A regional civil-protection agency surveys floods, slips and fires from the air. It also carries instruments and relief loads to places that vehicles can't reach. It is tendering for a six-rotor electric drone with folding arms, carried in response vans and opened by one person at the roadside.

The agency's payloads already hang from a pair of round rails, and the new aircraft must take them as they are. A stabilised camera stays on board on every flight. Crews fly in rain and change batteries beside the van. The tender compares whole-fleet price, so the maker has a firm cost ceiling.

The maker is a small aircraft firm with machining, sheet-metal, plastics, composites and electronics benches. It has the usual outside suppliers of castings, mouldings, coatings, motors and radio equipment.

| Need | Target or limit |
|---|---|
| Yearly volume | 150 aircraft |
| Size class | 1,500 mm between opposite rotor axes |
| Payload | 5 kg, on two 12 mm rails at 155 mm centres |
| Take-off mass, loaded | under 25 kg, the limit of the operating rules |
| Hover with full payload | 0.34 h (20 min), with a battery reserve |
| Full thrust | at least 1.8 times loaded weight |
| Free height under the rails, on the ground | at least 240 mm |
| Folded, propellers on | within 1,000 x 650 x 1,200 mm |
| Level hard landing | 3 g at full mass |
| Camera view | straight down to 20° above level |
| Weather | rain, up to 35 °C |
| Opening, folding, battery change | no tools |
| Faults | one failed low-voltage supply or position receiver leaves it controllable |
| Works cost | at most €7,500, bought units included |

The designer's answer:

**What the rotors must lift**

I take 14.7 kg ready to fly, of which 5.2 kg is batteries. With 5 kg of payload that is 19.7 kg, or 193 N: 32 N a rotor.

Six rotors on a 1,500 mm circle stand 750 mm apart, which caps the propeller. A 30-inch one (762 mm) would overlap its neighbour. A 24-inch one needs about 17% more power for the same thrust, since ideal power goes with 1/diameter, and that costs the hover time. I choose 28 x 9.2 inch, which leaves about 40 mm between tips.

Loaded hover takes about 1.2 N m at 2,240 rpm. Six times 1.2 N m x 235 rad/s is 1.7 kW at the shafts, so I allow 2.0 kW from the battery. Full throttle is 66 N and 2.4 N m at 3,200 rpm. The bought 8110 outrunner is rated at 1.6 N m, 2.6 peak, and drives directly. A reducer would add mass and wear for torque that the motor already has.

**Batteries above, payload below**

Two 22.2 V, 22 Ah packs hold 977 Wh. Using 70% of that at 2.0 kW gives 0.34 h. In parallel they would feed 90 A to the power board in loaded hover; in series it is 45 A, with 130 A at peak, inside the 150 A plugs. In series, pulling either plug also cuts every drive.

The packs could hang under the frame, but the rails need that space. They lie on a tray above the deck, under a hood that lifts off after three toggle latches.

**Which way the arms fold**

Folding sideways, each long arm would lie across its neighbours' hinges. Folding upward puts the pin on top, so thrust opens the joint: 66 N x 0.528 m is 35 N m, and over 31 mm the latch would carry 1.1 kN in every full-throttle climb.

I fold downward, with the pin 12 mm below the tube's axis. Thrust then presses two ears on the sleeve against the hinge block. At twice full thrust, and with contact at the ears' lower edge 27 mm from the pin, the pin carries 70 / 0.027 = 2.6 kN. That is 46 MPa in double shear on 6 mm of 42CrMo4.

The latch holds only the arm's own weight. About 0.65 kg at 0.53 m gives 3.4 N m, or 110 N at the catch pin, and about 330 N in a 3 g landing. A 22 N spring keeps the hook down, and a thumb opens it while the other hand lifts the arm off the hook's barb.

The price is that the folded motors hang below the skids. The aircraft must be folded on a stand or lie in its case. Neither is in the model yet; the stand has to be designed, and opening by one person tried on it.

**Arms and frame**

The arm is a 25 x 1.5 mm carbon tube. Full thrust bends it most at the sleeve's mouth: 66 N x 472 mm over 614 mm³ is 51 MPa. Pinch screws grip it in both end fittings, and a blind rivet at each end keeps the rotor's axis upright.

Two 3 mm plates, 38 mm apart, sandwich the six hinge blocks. An arm's 35 N m becomes about 850 N in each plate, shared by four M4 screws: 18 MPa of bearing pressure. Carbon sheet would be stiffer, but the spacing already gives depth, so the cost ceiling decides for phenolic laminate.

**Legs that clear the payload**

Two struts lean out 24° to skids 528 mm apart. They put the rails' underside 282 mm above the ground, and the rail clamps' underside 279 mm. At the front the camera's carrier crosses under the rails, with its screw heads at 270 mm.

At 3 g each leg takes 290 N. The 22 x 1 mm strut sees 290 N x 105 mm over 331 mm³, or 92 MPa. The skid is worse. It lands on its end caps, so 145 N acts about 178 mm from the tee, and over 166 mm³ that is 155 MPa. One corner landing first could double it.

With the legs on, the two side arms stop at 79.4°, where a rubber sleeve meets the skid tee. The other four fold to 90°.

**A steady camera**

I buy a three-axis gimbal that tilts from 30° up to 90° down. Its worst static unbalance is about the roll axis: some 56 g at 35 mm, or 0.02 N m against 0.1 N m rated.

It hangs from a plate that stands on four silicone balls. At 0.7 N/mm each under 0.31 kg, they give 15 Hz, half the 32 Hz of the rotors in hover without payload. The plate is wider than the opening below it, so a torn ball can't drop the camera.

**Supplies, signals and leads**

The power board lies between the plates, with one outlet facing each arm. Two separately fused feeds, each with its own converter, give the flight controller 5 V. Three position receivers stand on masts outside the hood. The one beside the battery leads gives position only, with its compass switched off.

Each arm's leads run through the hinge and the tube. They are tied to the lower plate, with slack behind the hinge so that folding doesn't pull on the plugs. Cable ways in block and sleeve pass the plugs, so an arm can be wired on the bench.

**Making 150 a year**

Hinge blocks, sleeves, motor mounts, leg sockets and skid tees are milled from 6061 bar. Die casting would spread its tools over 900 pieces a year at most, and the pivots would still need machining. Sleeve, mount, socket and tee share one slit barrel with 2 mm of wall, so they share cutters and screws.

Plates and tray are routed, which asks for rounded inside corners. The shelf and mount covers are laser-cut. The hood is vacuum-formed ASA: it needs draft, here 6.5°, and one cheap tool, where injection moulding needs a large steel one.

**Assembly and service**

Blocks, spacers, leg sockets and rails go on the lower plate, then the power board. Arms are built aside, pinned in and plugged in. The side panels and upper plate close the frame, then come shelf, masts, legs, gimbal and tray. Propellers go on last, by hand of rotation.

The arm plugs end 86 mm from the centre, inside the deck's 100 mm hatch radius. The tie at 106 mm has to be reached under the hatch's edge.

**Check against the brief**

- Volume: the processes suit 150 a year.
- Size class: met, 1,500 mm.
- Payload: the rails are 12 mm at 155 mm centres. At 3 g the 140 mm span between clamps sees about 29 MPa. To be tested with the rest of the load path.
- Mass: 19.7 kg by estimate; to be weighed.
- Hover: 0.34 h by calculation, without margin; to be tested. At 35 °C the thinner air takes about 3% more power, which gives 0.33 h, so larger packs or less mass are needed.
- Thrust: 6 x 66 / 193 = 2.05 by calculation; to be tested.
- Height under the rails: met, 270 mm at the camera carrier's screw heads. Between the rails at the front, the camera itself hangs down to about 190 mm. The agency has to be asked whether its payloads clear it; if not, the gimbal must move forward.
- Folded size: met, about 900 x 525 x 1,050 mm with legs and propellers on.
- Hard landing: to be tested, skids first.
- Camera view: met for the tilt, 90° down to 30° up. The legs stand in the view to the sides, the antennas behind, and the propellers above level. The view itself thus falls short. The long antenna hangs from the rear of the lower plate, since at the front it would stand in the view ahead to the right. It is 85 mm from the control antenna there and about 150 mm from the rear position receiver; its range and both distances have to be tested. Can the agency accept legs and antennas in the picture, and propellers between level and 20° up? If not, the legs must retract in flight, the antennas move above the deck, and the camera hang lower.
- Weather: to be tested. The hood has a foam seal and no vents, which keeps rain out and heat in. Spray can reach the power board, and rain the supply board when the hood is off; both need a coating, which the model lacks. I estimate the packs at 54 °C after a loaded flight on a 35 °C day, against a usual limit of 60 °C; if they run hotter, the hood needs sheltered vents.
- No tools: met; thumb latches, toggles, straps and plugs.
- Faults: to be tested. Either 5 V feed runs the flight controller, and one lost receiver leaves two. All three receivers share one converter, though; if it fails, the pilot flies without position or compass. Unless tests prove that controllable, they need a second converter.
- Cost: not costed; parts and labour must be summed against the €7,500 before release. Phenolic plates, bar-milled fittings, stock tubes and the formed hood serve it.

Two weak spots remain at the fold. No catch holds a folded arm, and the stop at 90° is metal on metal: an arm let go brings over 3 J to it, so arms are lowered by hand. If one slips, the closing joint can crush a finger. Before release each hinge needs a friction brake that still holds 5 N m when wet and worn, against the arm's estimated 3.4 N m, so that an arm stays where it is left; raising it then takes at least 8.4 N m, or 16 N at the motor. An arm that has missed its latch no longer drops either, so each hook must be seen to be down before take-off. The need for a brake is still missed. The flanges of the hinge bushes can't serve: at a mean radius of 4.5 mm and a friction of 0.1, the two faces would have to be pressed with 5.6 kN. Larger discs, their lining and their spring have to be worked out and tried; the model doesn't have them.

design.py (build123d, millimetres) builds the pieces and their assembly, and ends with product, the parts list, where each made piece names the folder of its shop programs. Its other words: bodies: what moves as one, the first standing still; joins: how the copies of a body hold; joints: a tree, each at 0 in the pose drawn; after: joints that move first; holds_by: the pair that keeps a setting, or hand, or load; stops: copies that meet at the end of a range; followers: pushed along until they touch; springs: their two ends; cables: drawn only; order: each copy with the way it comes from, and how far; show: about six seconds of the product at work; comes_out: pulls right out; in_place: wound, tied or threaded where it sits; yearly: how many are made in a year; spec: the ratings, loads, sizes and flows of such a product; drives: what moves each axis; tools: tool points with their payload; balances: it walks, flies, swims or balances; tolerances: datums, sizes and fits that matter, by piece. Part 1 of 3:

FILE: design.py
"""Six-rotor industrial drone with arms that fold down. The nose points to +x; arm 1 bears 30 degrees from it."""

import math
from collections import namedtuple

from build123d import *


# ---- Standard holes and screws
CLEAR = {3: 3.4, 4: 4.5, 5: 5.5}  # ISO 273, medium
PITCH = {3: 0.5, 4: 0.7, 5: 0.8}  # ISO 261, coarse
CAP_HEAD = {3: (5.5, 3, 2.5), 4: (7, 4, 3)}  # ISO 4762: across, high, key
BUTTON_HEAD = {3: (5.7, 1.65, 2), 4: (7.6, 2.2, 2.5), 5: (9.5, 2.75, 3)}  # ISO 7380: across, high, key
TAP_RUNOUT = 3  # pitches drilled past a blind thread
DRILL_POINT = 0.3  # height of a 118 degree point, in diameters
LEAD_IN = 0.4
BLIND_D, BLIND_HOLE, BLIND_SEAT, BLIND_STACK = 3.2, 3.3, 7, 2.5  # ISO 15977; its spot face, and the walls that it holds
BLIND_HEAD, BLIND_RIM, BLIND_CROWN, BLIND_BULB, BLIND_MANDREL = 6.7, 0.45, 1.3, 4.6, 2
ROLL_PIN_D, ROLL_PIN_L, ROLL_PIN_WALL = 1.5, 8, 0.3  # ISO 8752
TIE_W, TIE_T, TIE_HEAD = 3.6, 1.2, (6.4, 6.2, 4.6)

# ---- Landing gear
LEG_BEARINGS = (90, 270)
LEG_TOP, LEG_LEAN = 136, 24  # where a strut's axis meets the lower plate, and its lean
STRUT_D, STRUT_WALL, STRUT_L = 22, 1, 291
SKID_D, SKID_WALL, SKID_L = 16, 1, 412
CAP_D, CAP_L, CAP_END, CAP_RIM = 24, 26, 4, 2
CAP_BORE = SKID_D - 0.5  # the rubber is stretched over the skid
SOCKET_ROOT, SOCKET_END, SOCKET_FLOOR = 28, 56, 14  # along the strut
CROSS_X, CROSS_HOLE = 23, 4.1  # a screw through socket and strut keeps the skid level
SOCKET_FLANGE, SOCKET_W, SOCKET_T, SOCKET_BLEND = (-26, 61), 40, 10, 6.6  # the flange reaches under both rows of the hinge block's screws
TEE_ROOT, TEE_H, TEE_FLOOR = 12, 33, 10  # up the strut from the skid's axis
TEE_RIVET = 13  # from the strut's end
LEG_L = SOCKET_FLOOR + STRUT_L + TEE_FLOOR

# ---- Centre frame
ARM_BEARINGS = [30 + 60 * k for k in range(6)]
LATCH_FACES, MAST_FACES = (0, 120, 240), (60, 180, 300)
PLATE_T, PLATE_GAP = 3, 38
PLATE_FLAT, PLATE_CORNER = 182, 201  # from the centre to a side, and to a cut corner
FRAME_Z = CAP_D / 2 + LEG_L * math.cos(math.radians(LEG_LEAN))
BAY_Z = FRAME_Z + PLATE_T
DECK_Z = BAY_Z + PLATE_GAP + PLATE_T
PANEL_AT, PANEL_T, PANEL_L = 176, 2, 154
PANEL_TABS, PANEL_TAB_W, PANEL_SLOT = (-52, 52), 14, (19, 2.3)
SPACER_D, SPACER_THREAD = 8, 10
POST_L, POST_STUD, POST_AF = 30, 8, 7
POSTS = [(x, y) for x in (-55, 55) for y in (-95, 95)]
LEG_SPACER_R = 116

# ---- Tube clamp, shared by root sleeve, motor mount, leg socket and skid tee
CLAMP_WALL, CLAMP_PLAY, CLAMP_LAND = 2, 0.1, 0.5
KEEL_W, KEEL_H, PINCH_OUT = 12, 5.5, 2  # the lugs' width and height, and the screws' axis, outside the barrel
LUG_END, LUG_PITCH, NOTCH_W, KEEL_BLEND, SPOT_FACE = 6, 14, 7, 6.5, 6
SLIT_W, SAW_D, SAW_IN = 1.5, 40, 1.5

# ---- Arm hinge; x runs outward from the butt face, z up from the tube's axis
ROTOR_R, HINGE_R = 750, 214
ARM_D, ARM_WALL, ARM_GRIP = 25, 1.5, 45
ARM_RIVET = 23  # from each end of the tube: the two rivets set the rotor's axis upright
BLOCK_L, BLOCK_W, BLOCK_LOW = 54, 42, -20
BLOCK_TOP = BLOCK_LOW + PLATE_GAP
ARM_Z = BAY_Z - BLOCK_LOW
BLOCK_SCREW_Y, BLOCK_THREAD = 15, 10
BLOCK_SCREWS = [(x, side * BLOCK_SCREW_Y) for x in (-48, -24) for side in (-1, 1)]
BLOCK_WELL = [(-51, 10, 4.2), (-43, 10, 3.5), (-43, 18.5, 4.2), (-29, 18.5, 4.2), (-29, 10, 3.5), (-19, 10, 4.2)]  # one half
BLOCK_WAY, ARM_WAY, WAY_LIFT = 20, 21, 2.5  # cable ways that pass an XT60 plug; the sleeve's lies above the hinge pin
CHEEK_L, CHEEK_R, CHEEK_GAP = 16, 8, 32
HEEL_L, HEEL_W, HEEL_H, SOLE_END = 10, 26, 8, 26  # folded, the sleeve's sole lies against a heel under the block, well away from the pin
BLOCK_CORNER, SLOT_CORNER = 5, 3.3
PIVOT, PIVOT_D, PIVOT_PLAY = (8, -12), 6, 0.04
PIN_HEAD_D, PIN_HEAD_H, PIN_FLATS, PIN_FLOAT = 10.5, 3, 8, 0.3
PIN_THREAD, PIN_NECK_D, PIN_NECK_L, PIN_TIP = 9, 3.8, 1.6, 0.6
BUSH_D, BUSH_L, BUSH_FLANGE, BUSH_T, BUSH_PRESS = 8, 6, 12, 1, 0.03  # a wrapped steel bush, sold oversize for an H7 seat
SLEEVE_ROOT, SLEEVE_END, SLEEVE_FLOAT = 36, 64, 0.2
SLEEVE_W = CHEEK_GAP - 2 * BUSH_T - SLEEVE_FLOAT
EAR_W, EAR_TOP, EAR_L, SLOT_FLOOR, SLOT_L = 20, 23, 12, 15, 16
HOOK_FLOOR, BUTT_RELIEF = 11.5, 1  # only the ears butt, level with the hook
LEVER_T, LEVER_PLAY, LEVER_OPEN = 9, 0.4, 16
LATCH_Z, LATCH_X, LATCH_PIN, CATCH_X, CATCH_PIN = 19, 20, 3, -5, 4
DOWEL_PRESS, DOWEL_PLAY = 0.02, 0.03
HOOK_NOSE, HOOK_ROOF, LEVER_TOP, LEVER_BELLY = 18.5, 23, 28.5, 20  # as the arm is raised, the catch pin meets the ramp below the nose
HOOK_LEAN, HOOK_WEDGE, HOOK_TAKE_UP = 4.5, 4, 1.4  # the wedge that draws the joint shut, its run below the catch pin, and the room under the lever for wear
BARB_LEAN, BARB_L = 8, 2.4  # below the wedge the hook is undercut, so that the arm's weight holds it in
LATCH_ZONE = 0.1  # position of catch pin, latch pin and hook, so that the barb always passes and the wedge always bears
SPRING_X, SPRING_D, SPRING_WIRE, SPRING_POCKET, SPRING_SEAT, SPRING_L = 32, 6.4, 0.9, 7, 13.5, 13
FOLD, FOLD_ON_LEG = 90, 79.4  # the side arms come to rest on the legs
BUMPER_X, BUMPER_L, BUMPER_WALL = 279, 40, 1.5  # a rubber sleeve on each side arm, where it meets the tee
ARM_TIE_R, ARM_TIE_Y, ARM_TIE_SLOT = 106, 4.75, (6, 2.4)  # an arm's leads are tied to the lower plate, so that no fold pulls on their plugs; the slots drain the bay

# ---- Motor mount; x runs inward from the motor's axis
MOUNT_NOSE, MOUNT_W, MOUNT_NECK, MOUNT_ROOT, MOUNT_KEEL, MOUNT_END = -30, 54, 50, 58, 62, 100
MOUNT_TOP, MOUNT_LOW, MOUNT_DECK = 15, -13, 4
MOUNT_PLAN = [(MOUNT_NOSE, MOUNT_W / 2, 12), (28, MOUNT_W / 2, 20)]  # one half, up to the neck
MOUNT_POCKET = [(-27, 15, 4.2), (-17.5, 15, 4), (-17.5, 24.5, 4.2), (20, 24.5, 4.2), (20, 16.5, 3), (34, 16.5, 6), (46, 11, 4.2)]  # one half
COVER_T, COVER_THREAD = 1.52, 8
COVER_SCREWS = [(x, side * y) for x, y in ((-22, 19.5), (25, 21.5)) for side in (-1, 1)]
COVER_VENTS = [(35.5, 24), (41.5, 18)]  # place and length of the 3 mm slots
PHASE_X, PHASE_SLOT = 28, (19, 9)
ESC_X, ESC_SIZE, ESC_PAD = 3, (56, 27, 13), 1
PHASE_D, PHASE_Z, PHASE_LOOP, PHASE_BEND = 2.5, 4, (-12, 3), 10.2  # the motor's leads lie in a loop on the controller, and plug in outside the pocket
MR30, MR30_NOSE = (8, 13, 5.4), (5, 11, 3.6)  # Amass MR30
LINER_L, LINER_WALL = 9, 1  # the cable bush at each end of an arm
ARM_L = ROTOR_R - MOUNT_END - HINGE_R - SLEEVE_END + 2 * ARM_GRIP

# ---- Outrunner 8110 and propeller 28 x 9.2
MOTOR_D, MOTOR_H, MOTOR_SEAT = 88, 25, 32
MOTOR_CIRCLE, MOTOR_THREAD = 36, 7
STATOR_D, STACK, STACK_Z, SLOTS, POLES, AIR_GAP = 81, 10, 8, 36, 42, 0.3
BEARING_BORE, BEARING_D, BEARING_W, BEARING_Z, BEARING_TUBE = 15, 24, 5, (3, 15), 30  # 6802
HUB_D, HUB_W, HUB_T, PILOT_D, PROP_SCREW_Y = 32, 25, 8, 6, 8
SADDLE_T, SADDLE_CHEEK, SADDLE_PLAY = 2, 7, 0.3
PROP_PITCH = 234
BLADE_ROOT, BLADE_STEP, BLADE_CONE = 12, 29, 1  # the first section's radius, the step to the next, and the blade's rise in degrees
BLADE = [(22, 6.4), (32, 6.2), (50, 5.6), (58, 5), (57, 4.4), (53, 3.8), (48, 3.4), (43, 3), (38, 2.6), (33, 2.3), (28, 2), (23, 1.8)]  # chord, thickness
ROOT_TWIST = (0, 14, 21)  # degrees at the first sections; the others follow the pitch
WINGLET_R, WINGLET = 24, [(19, 20, 1.6), (38, 17, 1.4), (57, 13, 1.2), (76, 8, 1)]  # its bend; droop, chord, thickness
PROP_POSE = (120, 161, 80, 35, 78, 176)

# ---- Canopy
CANOPY_FLAT, CANOPY_DRAFT, CANOPY_CORNER, CANOPY_T = 172, 6.5, 12, 2
CANOPY_WALL, CANOPY_SHOULDER, CANOPY_H, CROWN_SLOPE, CROWN_FULL = 90, 10, 127, 30, 3
BRIM_FLAT, BRIM_CORNER, BRIM_BLEND, BRIM_NOTCH = 181, 200.5, 3, 175.4
SCALLOP_D, SCALLOP_RUN = 20, 12  # the brim's notch at each latch
GASKET_T, GASKET_SQUEEZE, GASKET_IN = 5, 1.6, 164  # soft foam, 10 kPa at this squeeze: 40 N a latch
CANOPY_Z = DECK_Z + GASKET_T - GASKET_SQUEEZE
TOGGLE_Z = 22  # the lever's pivot above the brim
TOGGLE_L, TOGGLE_W, TOGGLE_T, TOGGLE_PIVOT, TOGGLE_HOLES = 40, 15, 0.8, 5, (-6.5, -17)
BAIL_D, BAIL_X, BAIL_Z, BAIL_PIVOT = 1.8, 14.1, 3.6, -4
TOGGLE_OPEN, BAIL_SWING = 130, 170  # shut, the lever lies 19 degrees past centre; open, it has let the bail 5 down, out of its hook
CANOPY_DIP, CANOPY_LIFT = 0.4, 140  # the seal gives while a latch passes its centre
KEEPER_T, KEEPER_R, KEEPER_HOOK, KEEPER_TONGUE = 1.21, 1.3, 140, 7.5
KEEPER_FOOT, KEEPER_W, KEEPER_HOLE = (4, 14), 28, (9, 9)
RIVET_D, RIVET_HOLE, RIVET_WASHER = 2.5, 2.7, 0.5
PACKER, PACKER_W, PACKER_T = (-22, 3.5), 10, 4  # it stands a latch off the wall, so that the seal runs on behind the keeper
KEEPER_TAB = (192, 34)  # the upper plate's reach and width under a keeper

# ---- Masts and antennas
MAST_AT, MAST_TAB_W, MAST_LEAD = (220, -32), 44, 200  # outward and along a side of the frame
MAST_D, MAST_L, MAST_GRIP, MAST_PLAY = 5, 46, 7, 0.1
FOOT_D, FOOT_NECK, FOOT_H = 15, 9, 19
SEAT_D, SEAT_T, SEAT_H = 24, 2.5, 14
PUCK_D, PUCK_H = 56, 14
FOOT_PIN_R, PUCK_SCREW_R, PUCK_THREAD = 4.8, 9, 7  # pins and screws keep each compass on its bearing
PUCK_Z = DECK_Z + FOOT_H + MAST_L + SEAT_H - 2 * MAST_GRIP
VIDEO_ANTENNA, CONTROL_ANTENNA = (-149, -45), (-149, 40)  # at the rear, out of the camera's view ahead
VIDEO_BASE_L, VIDEO_L, CONTROL_L = 40, 182, 108
SMA_D, SMA_PITCH, SMA_HOLE, SMA_L, SMA_NUT = 6.35, 0.706, 6.5, 11, 2  # 1/4-36 UNS
GROMMET_HOLE, GROMMET_BORE = 12, 8  # the bore lets a 4-way plug through
DRIP_R, DRIP_Z, GROMMET_Z = 10, 2, 24  # a mast's lead hangs in a drip loop, and rises to its grommet
GROMMET_Y = MAST_AT[1] - 2 * DRIP_R
MAST_LEAD_D, TIE_AT = 3, 173  # a tie behind the grommet takes a pull on the lead

# ---- Batteries
BATTERY, BATTERY_Y = (206, 91, 64), 49
TRAY, TRAY_T, PAD_T = (232, 206), 4, 3
TRAY_Z = DECK_Z + POST_L
BATTERY_Z = TRAY_Z + TRAY_T + PAD_T
STRAP_X, STRAP_W, STRAP_T = 78, 20, 1.2
STRAP_SLOTS = [(-96, 6), (0, 10), (96, 6)]  # place and width
STOP_X, STOP, STOP_SCREWS, STOP_TRAVEL = 108, (9, 130, 12), (-50, 50), 6  # the stops slide in slots, for packs of 201 to 213
INLET_X, INLET_Y, INLET, INLET_SCREW, INLET_POLE, INLET_PLUG_H = -137, 19, (32, 16), 21, 8, 24

# ---- Boards and avionics
BOARD_T, BOARD_LIFT, BOARD_HOLE = 1.6, 8, 3.2
POWER_FLAT, POWER_CORNER, POWER_SCREW_R = 70, 77, 70
POWER_Z = BAY_Z + BOARD_LIFT + BOARD_T
TERMINAL_X, TERMINAL_Y, TERMINAL_W, TERMINAL_H, LUG_T, LUG_L, LUG_D = -33, 14, 10, 8, 1.5, 22, 8
XT60_W, XT60_H, XT60_L, XT60_PITCH, XT60_SETBACK, XT60_HOLE = 15.6, 8.2, 16, 7.2, 8, 2.7  # Amass XT60
TERMINAL_PITCH, TERMINAL_HOLE = 2.54, 1.5  # a main terminal has four rows of four pins, 8 A each at the peak
PLUG_GRIP = 0.04  # by how much a plug is wider than its socket
Series = namedtuple("Series", "pitch ends height length inside outside")  # of a socket, and its plug's length inside and outside it
GH, XA = Series(1.25, 3.25, 4.25, 4.1, 2.6, 3.1), Series(2.5, 2.5, 7, 9.2, 5.5, 3.5)  # JST GH and XA; both latch
CONNECTORS = {"GH2": (GH, 2), "GH4": (GH, 4), "GH12": (GH, 12), "XA2": (XA, 2)}
THROTTLE_Y, CAN_Y, LOOM_AT, GH_SETBACK = -17, 20, (59, 0), 1
FEED_X, FEED_Y = {"A": 4, "B": 15, "payload": 26}, 33  # three feeds, each behind its own fuse
SUPPLY, SUPPLY_Y, SUPPLY_EDGE = (96, 96), 104, 4
HATCH_D, DRIVER_HOLE = 200, 7  # the upper plate's opening over the power board and its plugs
SHELF_T, SHELF_SCREW, SHELF_NOTCH = 1.9, (102, 36), (80, 20)
SHELF_END, SHELF_WAIST, SHELF_SIDE, SHELF_SPAN = 109, 44, (49.5, 84), (-110, 154)
SHELF_Z = DECK_Z + SHELF_T
SUPPLY_Z = SHELF_Z + BOARD_LIFT + BOARD_T
AUTOPILOT, RADIO, RECEIVER = (76, 44, 16), (70, 46, 18), (44, 28, 16)
RADIO_AT, RECEIVER_AT, BUTTON_AT = (0, -83), (-75, -22), (-95, 0)
BUTTON_D = 12

# ---- Payload rails and gimbal
RAIL_D, RAIL_WALL, RAIL_L, RAIL_Y, RAIL_X = 12, 1, 200, 77.5, 10  # 12 mm rails at 155 centres
HANGER_X, HANGER_W, HANGER_T, HANGER_DROP, HANGER_H, HANGER_SCREW = 70, 28, 10, 12, 21, 10
HANGER_THREAD = 8
GIMBAL_X, CARRIER_T, DAMPER_AT, DAMPER_EDGE = 92, 3, 26, 8.5
DAMPER_D, DAMPER_H, DAMPER_WALL, DAMPER_NECK, DAMPER_LIP = 16, 10, 1, 8, 1.2  # four hollow balls of 0.7 N/mm carry 0.31 kg at 15 Hz, half the slowest rotor speed
CARRIER_Z = FRAME_Z - 2 * HANGER_DROP - CARRIER_T
GIMBAL_Z = CARRIER_Z + CARRIER_T + DAMPER_H
GIMBAL_D, GIMBAL_H, GIMBAL_CIRCLE = 46, 17, 36
SERVO_D, SERVO_H, YOKE_T = 30, 12, 5  # the gimbal's motors and arms
CAMERA_D, CAMERA_X, CAMERA_DROP, CAMERA_FLAT, ROLL_X = 54, 14, 66, 22, -32
GIMBAL_WAY = 12

LOW = (Align.CENTER, Align.CENTER, Align.MIN)
HIGH = (Align.CENTER, Align.CENTER, Align.MAX)
AHEAD = (Align.MIN, Align.CENTER, Align.CENTER)
BEHIND = (Align.MAX, Align.CENTER, Align.CENTER)


# ======================================================================== Sketches and cutters

def turned(point, angle):
    """A point or corner turned about the origin."""
    c, s = math.cos(math.radians(angle)), math.sin(math.radians(angle))
    return (c * point[0] - s * point[1], s * point[0] + c * point[1], *point[2:])


def both_sides(half):
    """An outline from its half on the +y side."""
    return [(x, -y, r) for x, y, r in half] + half[::-1]


def profile(corners, plane=Plane.XY):
    """A sketch through corners (x, y) or (x, y, radius)."""
    with BuildSketch(plane) as sketch:
        Polygon(*[corner[:2] for corner in corners], align=None)
        for x, y, *radius in corners:
            if any(radius):
                fillet(sketch.vertices().sort_by_distance((x, y, 0))[0], radius[0])
    return sketch.sketch


def cut_hexagon(flat, corner, radius, sides=None):
    """Corners of a hexagon cut square at each arm; sides gives further corners along a side, by its bearing."""
    half = (flat - corner * math.cos(math.radians(30))) * 2
    corners = []
    for face in range(0, 360, 60):
        corners += [turned(c, face) for c in (sides or {}).get(face, [])]
        corners += [turned((corner, y, radius), face + 30) for y in (-half, half)]
    return corners


def tab(root, reach, middle, width, root_radius, tip_radius):
    """Corners of a tab or notch on a side that runs along +y."""
    low, high = middle - width / 2, middle + width / 2
    return [(root, low, root_radius), (reach, low, tip_radius), (reach, high, tip_radius), (root, high, root_radius)]


def tapped(d, depth):
    """A blind tapped hole down from z = 0, with its tap drill."""
    core, floor = (d - PITCH[d]) / 2, depth + TAP_RUNOUT * PITCH[d]
    with BuildPart() as hole:
        revolve(profile([(0, 0), (d / 2, 0), (d / 2, -depth), (core, -depth), (core, -floor), (0, -floor - 2 * core * DRILL_POINT)], Plane.XZ))
    return hole.part


def seat(d, depth):
    """A flat-bottomed bore down from z = 0, with a lead-in."""
    with BuildPart() as hole:
        revolve(profile([(0, 0), (d / 2 + LEAD_IN, 0), (d / 2, -LEAD_IN), (d / 2, -depth), (0, -depth)], Plane.XZ))
    return hole.part


def on_side(x, y, z):
    """A place on a face that looks along y, away from the middle plane."""
    return Pos(x, y, z) * Rot(-math.copysign(90, y), 0, 0)


def on_end(x, y=0, z=0):
    """A place on a face that looks along +x."""
    return Pos(x, y, z) * Rot(0, 90, 0)


class Clamp:
    """A slit barrel along +x from root to end, with pinch lugs underneath; a rivet in its side clocks the tube."""

    def __init__(self, tube, wall, root, end, floor, lugs, rivet=None):
        self.root, self.end, self.floor = root, end, floor
        self.bore = tube + CLAMP_PLAY
        self.radius = tube / 2 + CLAMP_WALL
        self.square = self.radius + CLAMP_LAND
        self.keel = -self.radius - KEEL_H
        self.screws = [(end - LUG_END - k * LUG_PITCH, -self.radius - PINCH_OUT) for k in range(lugs)]
        self.notches = [(x - LUG_PITCH / 2, -self.square - NOTCH_W / 2) for x, z in self.screws[:max(lugs - 1, 1)]]
        self.saw = (self.screws[-1][0], SAW_IN - tube / 2 - SAW_D / 2)
        self.rivet = on_side(floor + rivet, tube / 2 - wall + BLIND_STACK, 0) if rivet else None

    def section(self):
        with BuildSketch() as keyhole:
            Circle(self.radius)
            Rectangle(KEEL_W, -self.keel, align=(Align.CENTER, Align.MAX))
            fillet(keyhole.vertices().group_by(Axis.Y)[1], KEEL_BLEND)
        return keyhole.sketch

    def cut(self, blank):
        with BuildPart() as part:
            add(blank)
            with BuildSketch(Plane.YZ.offset(self.root)):
                Circle(2 * self.radius)
                add(self.section(), mode=Mode.SUBTRACT)
            extrude(amount=self.end - self.root, mode=Mode.SUBTRACT)
            with Locations(on_end(self.end)):
                add(seat(self.bore, self.end - self.floor), mode=Mode.SUBTRACT)
            with BuildSketch(Plane.XZ):
                with Locations(*[(x, z - NOTCH_W / 2) for x, z in self.notches]):
                    SlotCenterToCenter(NOTCH_W, NOTCH_W, rotation=90)
            extrude(amount=KEEL_W, both=True, mode=Mode.SUBTRACT)
            with Locations(*[Pos(x, 0, z) * Rot(-90, 0, 0) for x, z in self.screws]):
                Cylinder(CLEAR[3] / 2, KEEL_W / 2, align=LOW, mode=Mode.SUBTRACT)
                Cylinder(3 / 2, KEEL_W, align=HIGH, mode=Mode.SUBTRACT)
                with Locations((0, 0, KEEL_W / 2)):
                    Cylinder(SPOT_FACE / 2, KEEL_W, align=LOW, mode=Mode.SUBTRACT)
            with BuildSketch(Plane.XZ):
                with Locations((self.saw[0] + SAW_D / 2, self.saw[1])):
                    SlotCenterToCenter(SAW_D, SAW_D)
            extrude(amount=SLIT_W / 2, both=True, mode=Mode.SUBTRACT)
            if self.rivet:
                with Locations(self.rivet):
                    Cylinder(BLIND_SEAT / 2, CLAMP_WALL, align=LOW, mode=Mode.SUBTRACT)
                    Cylinder(BLIND_HOLE / 2, 2 * CLAMP_WALL, align=HIGH, mode=Mode.SUBTRACT)
        return part.part


SLEEVE_CLAMP = Clamp(ARM_D, ARM_WALL, SLEEVE_ROOT, SLEEVE_END, SLEEVE_END - ARM_GRIP, 2, ARM_RIVET)
MOUNT_CLAMP = Clamp(ARM_D, ARM_WALL, MOUNT_ROOT, MOUNT_END, MOUNT_END - ARM_GRIP, 3, ARM_RIVET)
LEG_CLAMP = Clamp(STRUT_D, STRUT_WALL, SOCKET_ROOT, SOCKET_END, SOCKET_FLOOR, 2)
TEE_CLAMP = Clamp(STRUT_D, STRUT_WALL, TEE_ROOT, TEE_H, TEE_FLOOR, 1, TEE_RIVET)

# ---- Hole patterns that two pieces share
MOTOR_SCREWS = [turned((MOTOR_CIRCLE / 2, 0), 45 + 90 * k) for k in range(4)]
PROP_SCREWS = [(0, -PROP_SCREW_Y), (0, PROP_SCREW_Y)]
HINGE_HOLES = [turned((HINGE_R + x, y), a) for a in ARM_BEARINGS for x, y in BLOCK_SCREWS]
SOCKET_SCREWS = [(LEG_SPACER_R, side * BLOCK_SCREW_Y) for side in (-1, 1)] + [(HINGE_R + x, y) for x, y in BLOCK_SCREWS]
LEG_HOLES = [turned(p, a) for a in LEG_BEARINGS for p in SOCKET_SCREWS]
LEG_SPACERS = [turned(p, a) for a in LEG_BEARINGS for p in SOCKET_SCREWS[:2]]
SHELF_SCREWS = [(i * SHELF_SCREW[0], j * SHELF_SCREW[1]) for i in (-1, 1) for j in (-1, 1)]
SPACERS = POSTS + LEG_SPACERS + SHELF_SCREWS
UNDER_SCREWS = [p for p in HINGE_HOLES + SPACERS if p not in LEG_HOLES]
DECK_SCREWS = HINGE_HOLES + LEG_SPACERS
DECK_GROMMETS = [*[turned((MAST_LEAD, MAST_AT[1]), a) for a in MAST_FACES], VIDEO_ANTENNA, CONTROL_ANTENNA]
POWER_SCREWS = [turned((POWER_SCREW_R, 0), a) for a in (60, 120, 240, 300)]
SUPPLY_SCREWS = [(i * (SUPPLY[0] / 2 - SUPPLY_EDGE), j * (SUPPLY[1] / 2 - SUPPLY_EDGE)) for i in (-1, 1) for j in (-1, 1)]
SUPPLY_POSTS = [(x, SUPPLY_Y + y) for x, y in SUPPLY_SCREWS]
INLET_SCREWS = [(INLET_X + i * INLET_SCREW, j * INLET_Y) for j in (1, -1) for i in (-1, 1)]
STOP_HOLES = [(i * STOP_X, y) for i in (-1, 1) for y in STOP_SCREWS]
DAMPERS = [(i * DAMPER_AT, j * DAMPER_AT) for i in (-1, 1) for j in (-1, 1)]
GIMBAL_SCREWS = [turned((GIMBAL_CIRCLE / 2, 0), 90 * k) for k in range(4)]
PUCK_SCREWS = [(0, -PUCK_SCREW_R), (0, PUCK_SCREW_R)]
HANGER_HOLES = [j * RAIL_Y + i * HANGER_SCREW for j in (-1, 1) for i in (-1, 1)]

# ---- A toggle latch on the canopy's wall, and its keeper under the bail
PACKER_AT = Pos(CANOPY_FLAT - TOGGLE_Z * math.tan(math.radians(CANOPY_DRAFT)), 0, TOGGLE_Z) * Rot(0, 90 - CANOPY_DRAFT, 0)
TOGGLE_AT = PACKER_AT * Pos(0, 0, PACKER_T)
BAIL_AT = (TOGGLE_AT * Pos(BAIL_X, 0, BAIL_Z)).position
KEEPER_X = BAIL_AT.X - KEEPER_R - KEEPER_T
KEEPER_H = CANOPY_Z - DECK_Z + BAIL_AT.Z + BAIL_D / 2 - KEEPER_R
KEEPER_SCREWS = [turned((KEEPER_X + KEEPER_HOLE[0], side * KEEPER_HOLE[1]), a) for a in LATCH_FACES for side in (-1, 1)]


# ======================================================================== Centre frame

def frame_plate(sides=None):
    with BuildSketch() as plate:
        add(profile(cut_hexagon(PLATE_FLAT, PLATE_CORNER, 6, sides)))
        with Locations(*HINGE_HOLES, *SPACERS):
            Circle(CLEAR[4] / 2, mode=Mode.SUBTRACT)
        with PolarLocations(PANEL_AT + PANEL_T / 2, 6), Locations(*[(0, y) for y in PANEL_TABS]):
            SlotOverall(*PANEL_SLOT, rotation=90, mode=Mode.SUBTRACT)
    return plate.sketch


def make_lower_plate():
    with BuildPart() as plate:
        extrude(frame_plate(), PLATE_T)
        with Locations(*POWER_SCREWS, *[(x, y) for x in (-HANGER_X, HANGER_X) for y in HANGER_HOLES]):
            Hole(CLEAR[3] / 2)
        with Locations((GIMBAL_X, 0)):
            Hole(GROMMET_HOLE / 2)
        with Locations(VIDEO_ANTENNA, CONTROL_ANTENNA):
            Hole(SMA_HOLE / 2)
        with Locations(BUTTON_AT):
            Hole(BUTTON_D / 2 + 0.1)
        with BuildSketch():
            with PolarLocations(ARM_TIE_R, len(ARM_BEARINGS), ARM_BEARINGS[0]), GridLocations(0, 2 * ARM_TIE_Y + TIE_T, 1, 2):
                SlotOverall(*ARM_TIE_SLOT)
        extrude(amount=PLATE_T, mode=Mode.SUBTRACT)
    return plate.part


def make_upper_plate():
    keeper = tab(PLATE_FLAT, KEEPER_TAB[0], 0, KEEPER_TAB[1], 3.3, 3)
    mast = tab(PLATE_FLAT, MAST_AT[0] + FOOT_D / 2 + 2.5, MAST_AT[1], MAST_TAB_W, 6, MAST_TAB_W / 2 - 1)
    with BuildPart() as plate:
        extrude(frame_plate({**dict.fromkeys(LATCH_FACES, keeper), **dict.fromkeys(MAST_FACES, mast)}), PLATE_T)
        Hole(HATCH_D / 2)
        with Locations(*SUPPLY_POSTS[1::2], *GridLocations(2 * HANGER_X, 2 * HANGER_HOLES[-1], 2, 2).local_locations):  # for screw heads, and a driver
            Hole(DRIVER_HOLE / 2)
        with Locations(*INLET_SCREWS, *KEEPER_SCREWS):
            Hole(CLEAR[3] / 2)
        with Locations(*[turned(MAST_AT, a) for a in MAST_FACES]):
            Hole(CLEAR[4] / 2)
        with Locations(*[turned((MAST_AT[0] + FOOT_PIN_R, MAST_AT[1]), a) for a in MAST_FACES]):
            Hole(ROLL_PIN_D / 2 + 0.05)
        with Locations(*DECK_GROMMETS):
            Hole(GROMMET_HOLE / 2)
        with BuildSketch():  # one window takes both battery sockets, with their link and main leads soldered on
            with Locations((INLET_X, 0)):
                RectangleRounded(INLET[0] + 0.6, 2 * INLET_Y + INLET[1] + 0.6, 4)
        extrude(amount=PLATE_T, mode=Mode.SUBTRACT)
    return plate.part


def make_side_panel():
    edge, tip = PLATE_GAP / 2 - 0.1, PLATE_GAP / 2 + PLATE_T - 0.2
    half = [(-PANEL_L / 2, edge, 0.5), *[(x, y, r) for at in PANEL_TABS for y, x, r in tab(edge, tip, at, PANEL_TAB_W, 1, 0.8)], (PANEL_L / 2, edge, 0.5)]
    with BuildPart() as panel:
        extrude(profile(both_sides(half)), PANEL_T)
    return panel.part


def make_mast_panel():
    with BuildPart() as panel:
        add(make_side_panel())
        with Locations((GROMMET_Y, GROMMET_Z - PLATE_GAP / 2)):
            Hole(GROMMET_HOLE / 2)
    return panel.part


def make_frame_spacer():
    with BuildPart() as spacer:
        Cylinder(SPACER_D / 2, PLATE_GAP, align=LOW)
        chamfer(spacer.edges().filter_by(GeomType.CIRCLE), LEAD_IN)
        with Locations(Pos(0, 0, PLATE_GAP), Rot(180, 0, 0)):
            add(tapped(4, SPACER_THREAD), mode=Mode.SUBTRACT)
    return spacer.part


# ======================================================================== Arm

CHEEK = [(0, BLOCK_LOW), (CHEEK_L, BLOCK_LOW, CHEEK_R), (CHEEK_L, SLOT_FLOOR, CHEEK_R), (0, SLOT_FLOOR)]
SLEEVE_SIDE = [(0, SLOT_FLOOR), (BUTT_RELIEF, 12, 7), (BUTT_RELIEF, BLOCK_LOW, 8), (SOLE_END, BLOCK_LOW, 6), (33, -13.7, 7), (41, BLOCK_LOW, 2), (SLEEVE_END, BLOCK_LOW),
               (SLEEVE_END, SLOT_FLOOR), (32, SLOT_FLOOR, 7), (25, EAR_TOP, 4), (0, EAR_TOP, 1)]
BUSH_SEATS = [on_side(PIVOT[0], side * CHEEK_GAP / 2, PIVOT[1]) * Rot(180, 0, 0) for side in (-1, 1)]
HOOK_R = LATCH_X - CATCH_X + CATCH_PIN / 2 / math.cos(math.radians(HOOK_LEAN))


def on_hook(drop):
    """A point of the hook's face, so far round the latch pin below the catch pin: first the wedge recedes, then the barb comes forward."""
    wedge = min(drop, HOOK_WEDGE)
    reach = HOOK_R + wedge * math.tan(math.radians(HOOK_LEAN)) - (drop - wedge) * math.tan(math.radians(BARB_LEAN))
    return (LATCH_X - reach * math.cos(drop / HOOK_R), LATCH_Z - reach * math.sin(drop / HOOK_R))


LEVER = [(*on_hook(HOOK_WEDGE), 1.7), (*on_hook(HOOK_WEDGE + BARB_L), 0.4), (-EAR_L, HOOK_NOSE, 1), (-EAR_L, LEVER_TOP, 4), (40, LEVER_TOP, 10), (59, 44, 1.8),
         (62, 40.5, 1.8), (40.5, LEVER_BELLY, 4), (26, LEVER_BELLY, 1.7), (23, 15.6, 2), (3, SLOT_FLOOR + HOOK_TAKE_UP, 1), (0, HOOK_ROOF, 1.7),
         (*on_hook(LATCH_Z - HOOK_ROOF), 1.7)]


def lever_side():
    with BuildSketch(Plane.XZ) as side:
        with BuildLine():
            Polyline(*[corner[:2] for corner in LEVER])
            ThreePointArc(LEVER[-1][:2], on_hook(0), LEVER[0][:2])
        make_face()
        for x, z, radius in LEVER:
            fillet(side.vertices().sort_by_distance((x, z, 0))[0], radius)
    return side.sketch


def make_hinge_block():
    with BuildPart() as block:
        with Locations((-BLOCK_L / 2, 0, BLOCK_LOW)):
            Box(BLOCK_L, BLOCK_W, PLATE_GAP, align=LOW)
        fillet(block.edges().filter_by(Axis.Z).group_by(Axis.X)[0], BLOCK_CORNER)
        with Locations((-EAR_L / 2, 0, BLOCK_TOP)):
            Box(EAR_L, EAR_W, EAR_TOP - BLOCK_TOP, align=LOW)
        with Locations((-HEEL_L / 2, 0, BLOCK_LOW)):
            Box(HEEL_L, HEEL_W, HEEL_H, align=HIGH)
        extrude(profile(CHEEK, Plane.XZ), BLOCK_W / 2, both=True)
        Box(CHEEK_L, CHEEK_GAP, 2 * PLATE_GAP, align=AHEAD, mode=Mode.SUBTRACT)
        extrude(profile(both_sides(BLOCK_WELL)), PLATE_GAP, both=True, mode=Mode.SUBTRACT)
        with BuildSketch(Plane.XY.offset(HOOK_FLOOR)):  # the latch's hook drops in here
            RectangleRounded(2 * SLOT_L, LEVER_T + LEVER_PLAY, SLOT_CORNER)
        extrude(amount=EAR_TOP, mode=Mode.SUBTRACT)
        with Locations(on_end(0), Rot(0, 0, 180) * on_end(BLOCK_L)):
            add(seat(BLOCK_WAY, BLOCK_L), mode=Mode.SUBTRACT)
        with Locations(*BUSH_SEATS):  # the chamfer clears the bend of the bush's flange
            CounterSinkHole(BUSH_D / 2, BUSH_D / 2 + BUSH_T, BUSH_L, 90)
        with Locations(on_side(CATCH_X, EAR_W / 2, LATCH_Z)):
            add(seat(CATCH_PIN - DOWEL_PRESS, EAR_W), mode=Mode.SUBTRACT)
        with BuildSketch(Plane.XY.offset(SLOT_FLOOR)):  # room for the reamer beside the ears
            with Locations(*[(0, side * (EAR_W / 2 + EAR_L)) for side in (-1, 1)]):
                RectangleRounded(2 * EAR_L, 2 * EAR_L, SLOT_CORNER)
        extrude(amount=EAR_TOP, mode=Mode.SUBTRACT)
        with Locations(Pos(0, 0, BLOCK_TOP), Pos(0, 0, BLOCK_LOW) * Rot(180, 0, 0)), Locations(*BLOCK_SCREWS):
            add(tapped(4, BLOCK_THREAD), mode=Mode.SUBTRACT)
    return block.part


def make_root_sleeve():
    with BuildPart() as sleeve:
        extrude(profile(SLEEVE_SIDE, Plane.XZ), SLEEVE_W / 2, both=True)
        with BuildSketch(Plane.XY.offset(SLOT_FLOOR)):  # two ears stay, with the lever between them
            Rectangle(2 * SLEEVE_ROOT, SLEEVE_W)
            Rectangle(2 * SLEEVE_ROOT, EAR_W, mode=Mode.SUBTRACT)
            Rectangle(2 * SLEEVE_ROOT, LEVER_T + LEVER_PLAY)
        extrude(amount=EAR_TOP, mode=Mode.SUBTRACT)
        with Locations(on_end(0, 0, WAY_LIFT)):
            Cylinder(ARM_WAY / 2, SLEEVE_CLAMP.floor, align=LOW, mode=Mode.SUBTRACT)
        with Locations(on_side(PIVOT[0], SLEEVE_W / 2, PIVOT[1])):
            add(seat(PIVOT_D, SLEEVE_W), mode=Mode.SUBTRACT)
        with Locations(on_side(LATCH_X, EAR_W / 2, LATCH_Z)):
            Hole((LATCH_PIN - DOWEL_PRESS) / 2)
        with Locations((SPRING_X, 0, SPRING_SEAT)):
            Cylinder(SPRING_POCKET / 2, SPRING_L, align=LOW, mode=Mode.SUBTRACT)
    return SLEEVE_CLAMP.cut(sleeve.part)


def make_latch_lever():
    with BuildPart() as lever:
        extrude(lever_side(), LEVER_T / 2, both=True)
        with Locations(on_side(LATCH_X, LEVER_T / 2, LATCH_Z)):
            add(seat(LATCH_PIN + DOWEL_PLAY, LEVER_T), mode=Mode.SUBTRACT)
        with Locations((SPRING_X, 0, SPRING_SEAT)):
            Cylinder(SPRING_POCKET / 2, SPRING_L, align=LOW, mode=Mode.SUBTRACT)
    return lever.part


def make_latch_spring():
    return make_tube(SPRING_D, SPRING_WIRE, SPRING_L)  # the envelope of the coil


PIN_SHANK = BLOCK_W + PIN_FLOAT
PIN_R = (PIVOT_D - PIVOT_PLAY) / 2


def make_hinge_pin():
    tip, neck = PIN_SHANK + PIN_THREAD, PIN_SHANK + PIN_NECK_L
    with BuildPart() as pin:
        revolve(profile([(0, -PIN_HEAD_H), (PIN_HEAD_D / 2, -PIN_HEAD_H), (PIN_HEAD_D / 2, 0), (PIN_R, 0), (PIN_R, PIN_SHANK), (PIN_NECK_D / 2, PIN_SHANK),
                         (PIN_NECK_D / 2, neck), (5 / 2, neck), (5 / 2, tip - PIN_TIP), (5 / 2 - PIN_TIP, tip), (0, tip)], Plane.XZ))
        with Locations(*[(0, side * (PIN_FLATS + PIN_HEAD_D) / 2) for side in (-1, 1)]):
            Box(PIN_HEAD_D, PIN_HEAD_D, PIN_HEAD_H, align=HIGH, mode=Mode.SUBTRACT)
    return pin.part


MOUNT_OUTLINE = both_sides([*MOUNT_PLAN, (MOUNT_NECK, MOUNT_CLAMP.square, 8), (MOUNT_END, MOUNT_CLAMP.square, 0)])


def make_motor_mount():
    with BuildPart() as mount:
        extrude(profile(MOUNT_OUTLINE, Plane.XY.offset(MOUNT_TOP)), MOUNT_CLAMP.keel - MOUNT_TOP)
        with Locations((MOUNT_KEEL, 0, -MOUNT_CLAMP.square), (MOUNT_NECK, 0, MOUNT_LOW)):  # two steps up to the cover's seat
            Box(MOUNT_END, MOUNT_W, MOUNT_TOP, align=(Align.MAX, Align.CENTER, Align.MAX), mode=Mode.SUBTRACT)
        extrude(profile(both_sides(MOUNT_POCKET), Plane.XY.offset(MOUNT_LOW)), MOUNT_TOP - MOUNT_DECK - MOUNT_LOW, mode=Mode.SUBTRACT)
        with Locations(*MOTOR_SCREWS):
            Hole(CLEAR[4] / 2)
        with BuildSketch():
            with Locations((PHASE_X, 0)):
                SlotOverall(*PHASE_SLOT, rotation=90)
        extrude(amount=MOUNT_TOP, mode=Mode.SUBTRACT)
        with Locations(*[Pos(x, y, MOUNT_LOW) * Rot(180, 0, 0) for x, y in COVER_SCREWS]):
            add(tapped(3, COVER_THREAD), mode=Mode.SUBTRACT)
        with Locations(on_end(0)):
            Cylinder(ARM_WAY / 2, MOUNT_END, align=LOW, mode=Mode.SUBTRACT)
    return MOUNT_CLAMP.cut(mount.part)


def make_mount_cover():
    with BuildPart() as cover:
        with BuildSketch():
            add(profile(both_sides([*MOUNT_PLAN, (MOUNT_NECK - 0.5, MOUNT_CLAMP.square, 2)])))
            with Locations(*COVER_SCREWS):
                Circle(CLEAR[3] / 2, mode=Mode.SUBTRACT)
            for x, length in COVER_VENTS:
                with Locations((x, 0)):
                    SlotOverall(length, 3, rotation=90, mode=Mode.SUBTRACT)
            with GridLocations(0, ESC_SIZE[1] + 12, 1, 2):
                SlotOverall(26, 3, mode=Mode.SUBTRACT)
        extrude(amount=COVER_T)
    return cover.part


def make_hub_saddle():
    """It clamps the propeller, and its cheeks embrace the flats of the hub."""
    with BuildPart() as saddle:
        with Locations((0, 0, SADDLE_T)):
            Cylinder(HUB_D / 2, SADDLE_T + SADDLE_CHEEK, align=HIGH)
        chamfer(saddle.edges().sort_by(Axis.Z)[-1], LEAD_IN)
        Box(HUB_D, HUB_W + SADDLE_PLAY, SADDLE_CHEEK, align=HIGH, mode=Mode.SUBTRACT)
        with Locations(*PROP_SCREWS):
            Hole(CLEAR[4] / 2)
    return saddle.part


def make_arm_tube():
    with BuildPart() as tube:
        add(make_tube(ARM_D, ARM_WALL, ARM_L))
        with Locations(on_side(0, ARM_D / 2, ARM_RIVET), on_side(0, -ARM_D / 2, ARM_L - ARM_RIVET)):
            Hole(BLIND_HOLE / 2, 2 * ARM_WALL)
    return tube.part


ESC_AT = Pos(ESC_X, 0, MOUNT_LOW + ESC_PAD)
PHASE_PORT = Pos(PHASE_LOOP[0] + MR30[0], PHASE_LOOP[1] - PHASE_BEND, PHASE_Z) * Rot(0, 0, 180)  # the mouth of the controller's socket


def make_phase_plug(grip=PLUG_GRIP):
    length, y, z = MR30_NOSE[0], MR30_NOSE[1] / 2, (MR30_NOSE[2] + grip) / 2
    with BuildPart() as plug:
        Box(*MR30, align=AHEAD)
        extrude(profile(both_sides([(-y, z, 0), (y - 1.2, z, 0), (y, z - 1.2, 0)]), Plane.YZ), length, dir=(-1, 0, 0))  # keyed by two cut corners
    return plug.part


def make_speed_controller():
    with BuildPart() as controller:
        Box(*ESC_SIZE, align=LOW)
        fillet(controller.edges().filter_by(Axis.Z), 3)
        with Locations((2, 0, ESC_SIZE[2])), GridLocations(0, 4, 1, 6):  # cooling fins
            Box(34, 2, 2.5, align=HIGH, mode=Mode.SUBTRACT)
        with Locations(ESC_AT.inverse() * PHASE_PORT):  # socket for the motor's leads
            with Locations((0, 0, MR30[2] / 2)):
                Box(MR30[0], MR30[1], MR30[2] + 3, align=(Align.MAX, Align.CENTER, Align.MAX))
            add(make_phase_plug(0), mode=Mode.SUBTRACT)
    return controller.part


# ======================================================================== Motor and propeller

TOOTH_W, COIL_IN, COIL_OUT, COIL_W, END_TURN = 2.2, 29, 38.5, 4.6, 2
BELL_WALL, BELL_SKIRT, SHAFT_COLLAR = 1, 2.5, 20


def make_motor_base():
    low, high = BEARING_Z[0] + BEARING_W, BEARING_Z[1]
    bore, top = BEARING_D / 2, BEARING_Z[1] + BEARING_W
    with BuildPart() as base:
        revolve(profile([(bore, 0), (STATOR_D / 2, 0), (STATOR_D / 2 + 1.5, 1.8), (23, 1.8), (23, STACK_Z), (BEARING_TUBE / 2, STACK_Z), (BEARING_TUBE / 2, top),
                         (bore, top), (bore, high), (bore - 1, high), (bore - 1, low), (bore, low)], Plane.XZ))
        with BuildSketch():  # air inlets; the leads leave through the first
            with PolarLocations(31, 6):
                RectangleRounded(12, 20, 3)
        extrude(amount=STACK_Z, mode=Mode.SUBTRACT)
        with Locations(*MOTOR_SCREWS):
            Cylinder(4 / 2, MOTOR_THREAD, align=LOW, mode=Mode.SUBTRACT)
    return base.part


def make_motor_stator():
    with BuildPart() as stator:
        with BuildSketch(Plane.XY.offset(STACK_Z)):
            Circle(STATOR_D / 2)
            Circle(COIL_OUT + 0.6, mode=Mode.SUBTRACT)
            with PolarLocations(STATOR_D / 2, SLOTS, 180 / SLOTS):
                Rectangle(5, 1.6, mode=Mode.SUBTRACT)
            with PolarLocations((COIL_IN + COIL_OUT) / 2, SLOTS):
                Rectangle(COIL_OUT - COIL_IN + 2, TOOTH_W)
            Circle(COIL_IN - 0.5)
            with PolarLocations(21.5, 9):
                Circle(4.5, mode=Mode.SUBTRACT)
            Circle(BEARING_TUBE / 2, mode=Mode.SUBTRACT)
        extrude(amount=STACK)
    return stator.part


def make_motor_winding():
    low = STACK_Z - END_TURN
    with BuildPart() as winding:
        with Locations((0, 0, STACK_Z + STACK / 2)), PolarLocations((COIL_IN + COIL_OUT) / 2, SLOTS):
            Box(COIL_OUT - COIL_IN, COIL_W, STACK + 2 * END_TURN)
            Box(COIL_OUT - COIL_IN, TOOTH_W, STACK, mode=Mode.SUBTRACT)
        revolve(profile([(COIL_IN - 1, low - 1.5), (COIL_IN + 3, low - 1.5), (COIL_IN + 3, low + 0.5), (COIL_IN - 1, low + 0.5)], Plane.XZ))  # links between the coils
        with Locations((PHASE_X, 0)), GridLocations(0, 5, 1, 3):  # the three flying leads leave here
            Cylinder(2, low - 1, align=LOW)
    return winding.part


def make_motor_bell():
    r, eave = MOTOR_D / 2, STACK_Z + STACK + END_TURN + 0.6
    with BuildPart() as bell:
        revolve(profile([(r - BELL_WALL, BELL_SKIRT), (r, BELL_SKIRT), (r, eave + 2, 1.5), (HUB_D / 2, MOTOR_H), (SHAFT_COLLAR / 2, MOTOR_H),
                         (SHAFT_COLLAR / 2, eave + 1), (r - BELL_WALL, eave)], Plane.XZ))
        with BuildSketch():  # six windows leave the spokes, which pump the cooling air
            with PolarLocations(0, 6):
                add(profile(both_sides([(20, 8, 2), (35, 16, 2), (39, 4, 8)])))
        extrude(amount=MOTOR_H, mode=Mode.SUBTRACT)
    return bell.part


def make_motor_magnets():
    inner, outer = STATOR_D / 2 + AIR_GAP, MOTOR_D / 2 - BELL_WALL
    with BuildPart() as magnets:
        with BuildSketch(Plane.XY.offset(STACK_Z)):
            Circle(outer)
            Circle(inner, mode=Mode.SUBTRACT)
            with PolarLocations(inner, POLES):
                Rectangle(2.8, 1.2, mode=Mode.SUBTRACT)
        extrude(amount=STACK)
    return magnets.part


def make_motor_shaft():
    r, groove, shoulder = BEARING_BORE / 2, BEARING_Z[0], BEARING_Z[1] + BEARING_W
    with BuildPart() as shaft:
        revolve(profile([(5.5, 0.6), (r, 0.6), (r, groove - 1.1), (7.15, groove - 1.1), (7.15, groove), (r, groove), (r, shoulder), (r + 1.2, shoulder),
                         (SHAFT_COLLAR / 2, shoulder + 1.3), (SHAFT_COLLAR / 2, MOTOR_H), (HUB_W / 2, MOTOR_H), (HUB_W / 2, MOTOR_SEAT),
                         (PILOT_D / 2, MOTOR_SEAT), (PILOT_D / 2, MOTOR_SEAT + 6, 0.6), (0, MOTOR_SEAT + 6), (0, MOTOR_H), (5.5, MOTOR_H)], Plane.XZ))
        with Locations(*[(x, y, MOTOR_SEAT) for x, y in PROP_SCREWS]):
            Cylinder(4 / 2, MOTOR_THREAD, align=HIGH, mode=Mode.SUBTRACT)
    return shaft.part


def make_motor_circlip():
    with BuildPart() as circlip:  # DIN 471, 15 x 1
        add(make_tube(18.5, 2.1, 1))
        Box(BEARING_D, 2, 3, align=AHEAD, mode=Mode.SUBTRACT)
    return circlip.part


def aerofoil(place, chord, thickness, angle):
    """A blade's section across +x: the leading edge lies toward +y, and the trailing edge drops with the pitch."""
    shape = [(-1, 0.03), (-0.65, 0.42), (-0.3, 0.6), (-0.07, 0.36), (0, 0), (-0.07, -0.28), (-0.3, -0.4), (-0.65, -0.27), (-1, -0.1)]
    skin = Edge.make_spline([Vector(u * chord, v * thickness) for u, v in shape], parameters=[0, 3.5, 7, 9.3, 10.2, 11.1, 13.4, 16.9, 20.4])
    with BuildSketch(Plane(place * Pos(0, 0.48 * chord, 0) * Rot(angle, 0, 0) * Plane.YZ.location)) as section:
        with BuildLine():
            add(skin)
            Line(skin @ 1, skin @ 0)
        make_face()
    return section.sketch


def make_propeller_ccw():
    sections = []
    for k, size in enumerate(BLADE):
        radius = BLADE_ROOT + k * BLADE_STEP
        twist = ROOT_TWIST[k] if k < len(ROOT_TWIST) else math.degrees(math.atan(PROP_PITCH / (2 * math.pi * radius)))
        place = Pos(radius, 0, HUB_T / 2 - 0.9 + radius * math.tan(math.radians(BLADE_CONE)))
        sections.append(aerofoil(place, *size, twist))
    tip = [aerofoil(place * Pos(0, 0, -WINGLET_R) * Rot(0, droop, 0) * Pos(0, 0, WINGLET_R), chord, thickness, twist) for droop, chord, thickness in WINGLET]
    with BuildPart() as blade:
        loft(sections)
        loft([sections[-1], *tip])
    with BuildPart() as propeller:
        Cylinder(HUB_D / 2 + 2, HUB_T, align=LOW, rotation=(0, 0, 90))
        Box(2 * HUB_D, HUB_W, HUB_T, align=LOW, mode=Mode.INTERSECT)
        with PolarLocations(0, 2):
            add(blade.part)
        Hole(PILOT_D / 2 + 0.05)
        with Locations(*PROP_SCREWS):
            Hole(CLEAR[4] / 2)
    return propeller.part


def make_propeller_cw():
    with BuildPart() as propeller:
        mirror(make_propeller_ccw(), Plane.XZ)
    return propeller.part


# ======================================================================== Landing gear

def on_flange(outward, down, radius=0):
    """A corner of the leg socket's flange, as (x, z) along and across the strut."""
    return turned((down, outward, radius), -LEG_LEAN)


def under_flange(z, radius):
    """Where a side of the socket's shank meets the flange."""
    lean = math.radians(LEG_LEAN)
    return (SOCKET_T / math.cos(lean) + z * math.tan(lean), z, radius)

SOCKET_PAD = [on_flange(SOCKET_FLANGE[1], SOCKET_T, 1), on_flange(SOCKET_FLANGE[1], 0), on_flange(SOCKET_FLANGE[0], 0), on_flange(SOCKET_FLANGE[0], SOCKET_T, 1)]
SOCKET_SIDE = [*SOCKET_PAD, under_flange(-LEG_CLAMP.square, SOCKET_BLEND), (SOCKET_ROOT - 1, -LEG_CLAMP.square, SOCKET_BLEND), (SOCKET_ROOT + 5, LEG_CLAMP.keel, 2),
               (SOCKET_END, LEG_CLAMP.keel), (SOCKET_END, LEG_CLAMP.square), under_flange(LEG_CLAMP.square, SOCKET_BLEND)]
SOCKET_HOLES = [Rot(0, LEG_LEAN, 0) * on_end(0, y, r - LEG_TOP) for r, y in SOCKET_SCREWS]


def make_leg_socket():
    with BuildPart() as socket:
        extrude(profile(SOCKET_SIDE, Plane.XZ), LEG_CLAMP.square, both=True)
        extrude(profile(SOCKET_PAD, Plane.XZ), SOCKET_W / 2, both=True)
        with Locations(*SOCKET_HOLES):
            Hole(CLEAR[4] / 2, SOCKET_T + 1)
        with Locations(on_side(CROSS_X, LEG_CLAMP.square, 0)):
            Hole(CROSS_HOLE / 2)
    return LEG_CLAMP.cut(socket.part)


def make_leg_strut():
    with BuildPart() as strut:
        add(make_tube(STRUT_D, STRUT_WALL, STRUT_L))
        with Locations(on_side(0, STRUT_D / 2, CROSS_X - SOCKET_FLOOR)):
            Hole(CROSS_HOLE / 2)
        with Locations(on_end(STRUT_D / 2, 0, STRUT_L - TEE_RIVET)):
            Hole(BLIND_HOLE / 2, 2 * STRUT_WALL)
    return strut.part


TEE_R, TEE_HALF = SKID_D / 2 + CLAMP_WALL, -TEE_CLAMP.keel
TEE_SIDE = both_sides([(-TEE_R, 7.6, TEE_R), (SKID_D / 2, TEE_CLAMP.square, 6), (TEE_H, TEE_CLAMP.square, 0)])


def make_skid_tee():
    """The strut comes in along x, and the skid runs along z."""
    with BuildPart() as tee:
        extrude(profile(TEE_SIDE), TEE_HALF, both=True)
        with Locations(Pos(0, 0, TEE_HALF), Pos(0, 0, -TEE_HALF) * Rot(180, 0, 0)):
            add(seat(SKID_D + CLAMP_PLAY, TEE_HALF), mode=Mode.SUBTRACT)
    return TEE_CLAMP.cut(tee.part)


def make_skid_cap():
    with BuildPart() as cap:
        revolve(profile([(0, 0), (CAP_D / 2, 0, 4), (CAP_D / 2, CAP_L, CAP_RIM), (CAP_BORE / 2, CAP_L, 0.6), (CAP_BORE / 2, CAP_END), (0, CAP_END)], Plane.XZ))
    return cap.part


# ======================================================================== Canopy and masts

def hood(inset):
    """The canopy's six-sided body above the brim: its outside, or with the wall's thickness its inside."""
    draft, slope = math.radians(CANOPY_DRAFT), math.radians(CROWN_SLOPE)

    def wall(z):
        return CANOPY_FLAT - z * math.tan(draft)

    def ring(flat, z, tilt, corner=CANOPY_CORNER):
        """A level section; tilt is the rise of the skin's normal."""
        with BuildSketch(Plane.XY.offset(z - inset * math.sin(tilt))) as section:
            RegularPolygon(flat - inset * math.cos(tilt), 6, major_radius=False, rotation=30)
            fillet(section.vertices(), corner - inset * math.cos(tilt))
        return section.sketch

    foot = CANOPY_T + BRIM_BLEND * (math.cos(slope) - math.sin(draft))
    blend, shoulder, crown = [], [], []
    for k in range(5):
        tilt = draft + (math.pi / 2 - slope - draft) * k / 4
        run, climb = math.cos(draft) - math.cos(tilt), math.sin(tilt) - math.sin(draft)
        blend.append(ring(wall(foot) + BRIM_BLEND * run, foot - BRIM_BLEND * climb, tilt if k < 4 else math.pi / 2, CANOPY_CORNER + BRIM_BLEND * run))
        edge, eave = wall(CANOPY_WALL) - CANOPY_SHOULDER * run, CANOPY_WALL + CANOPY_SHOULDER * climb
        shoulder.append(ring(edge, eave, tilt))
    rise = CANOPY_H - eave
    for share, roundness in ((0.85, 0.35), (0.7, 0.6), (0.55, 0.78), (0.4, 0.88), (0.25, 0.92), (0.1, 0.92)):  # the ridges fade toward the top
        crown.append(ring(edge * share, eave + rise * (1 - share ** CROWN_FULL), math.atan2(edge, CROWN_FULL * rise * share ** (CROWN_FULL - 1)), edge * share * roundness))
    with BuildPart() as body:
        loft(blend)
        loft([blend[0], shoulder[0]])
        loft(shoulder)
        loft([shoulder[-1], *crown])
    return body.part


BRIM = cut_hexagon(BRIM_FLAT, BRIM_CORNER, 6)
GASKET = cut_hexagon(BRIM_FLAT, BRIM_CORNER, 6, dict.fromkeys(LATCH_FACES, tab(BRIM_FLAT, BRIM_NOTCH, 0, KEEPER_W + 8, 2.5, 2.5)))
TOGGLE_RIVETS = [Rot(0, 0, a) * PACKER_AT * Pos(x, 0, 0) for a in LATCH_FACES for x in TOGGLE_HOLES]


def make_canopy():
    with BuildPart() as canopy:
        Cylinder(2 * BRIM_FLAT, CANOPY_T, align=LOW)
        add(hood(0))
        add(hood(CANOPY_T), mode=Mode.SUBTRACT)
        extrude(profile(BRIM), 2 * CANOPY_H, both=True, mode=Mode.INTERSECT)
        with BuildSketch():
            with PolarLocations(BRIM_NOTCH + SCALLOP_D / 2, len(LATCH_FACES)):
                SlotCenterToCenter(SCALLOP_RUN, SCALLOP_D, rotation=90)
        extrude(amount=CANOPY_T + BRIM_BLEND, mode=Mode.SUBTRACT)
        with Locations(*TOGGLE_RIVETS):
            Hole(RIVET_HOLE / 2, 2 * CANOPY_T)
    return canopy.part


def make_canopy_gasket():
    with BuildPart() as gasket:
        extrude(profile(GASKET), GASKET_T)
        with BuildSketch() as opening:
            RegularPolygon(GASKET_IN, 6, major_radius=False, rotation=30)
            fillet(opening.vertices(), 6)
        extrude(amount=GASKET_T, mode=Mode.SUBTRACT)
        with Locations(*HINGE_HOLES):  # the seal passes outside these heads
            Hole(BUTTON_HEAD[4][0] / 2 + 0.4)
    return gasket.part


KEEPER_TIP = 1.3  # the straight end of the hook


def make_latch_keeper():
    bend = KEEPER_R + KEEPER_T / 2
    with BuildPart() as keeper:
        with BuildLine(Plane.XZ) as middle:
            foot = Line((KEEPER_FOOT[0], KEEPER_T / 2), (KEEPER_R + KEEPER_T, KEEPER_T / 2))
            heel = JernArc(foot @ 1, foot % 1, bend, -90)
            upright = Line(heel @ 1, (KEEPER_T / 2, KEEPER_H))
            hook = JernArc(upright @ 1, upright % 1, bend, -KEEPER_HOOK)
            Line(hook @ 1, hook @ 1 + (hook % 1) * KEEPER_TIP)
        with BuildSketch(Plane.YZ.offset(KEEPER_FOOT[0])):
            Rectangle(KEEPER_TONGUE, KEEPER_T, align=(Align.CENTER, Align.MIN))
        sweep(path=middle.wire())
        extrude(profile(both_sides([(x, KEEPER_W / 2, 2) for x in KEEPER_FOOT])), KEEPER_T)
        with Locations(*[(KEEPER_HOLE[0], side * KEEPER_HOLE[1]) for side in (-1, 1)]):
            Hole(CLEAR[3] / 2)
    return keeper.part


def make_latch_packer():
    with BuildPart() as packer:
        extrude(profile(both_sides([(x, PACKER_W / 2, 3) for x in PACKER])), PACKER_T)
        with Locations(*[(x, 0) for x in TOGGLE_HOLES]):
            Hole(RIVET_HOLE / 2 + 0.1)
    return packer.part


FOOT_SIDE = [(FOOT_D / 2, 0), (FOOT_D / 2, 3), (FOOT_NECK / 2, 8), (FOOT_NECK / 2, FOOT_H - 0.5), (FOOT_NECK / 2 - 0.5, FOOT_H)]
SEAT_SIDE = [(SEAT_D / 2, 0), (SEAT_D / 2, SEAT_T), (6, SEAT_T), (FOOT_NECK / 2, SEAT_H - 0.5), (FOOT_NECK / 2 - 0.5, SEAT_H)]
FOOT_PIN_DEPTH = ROLL_PIN_L - PLATE_T
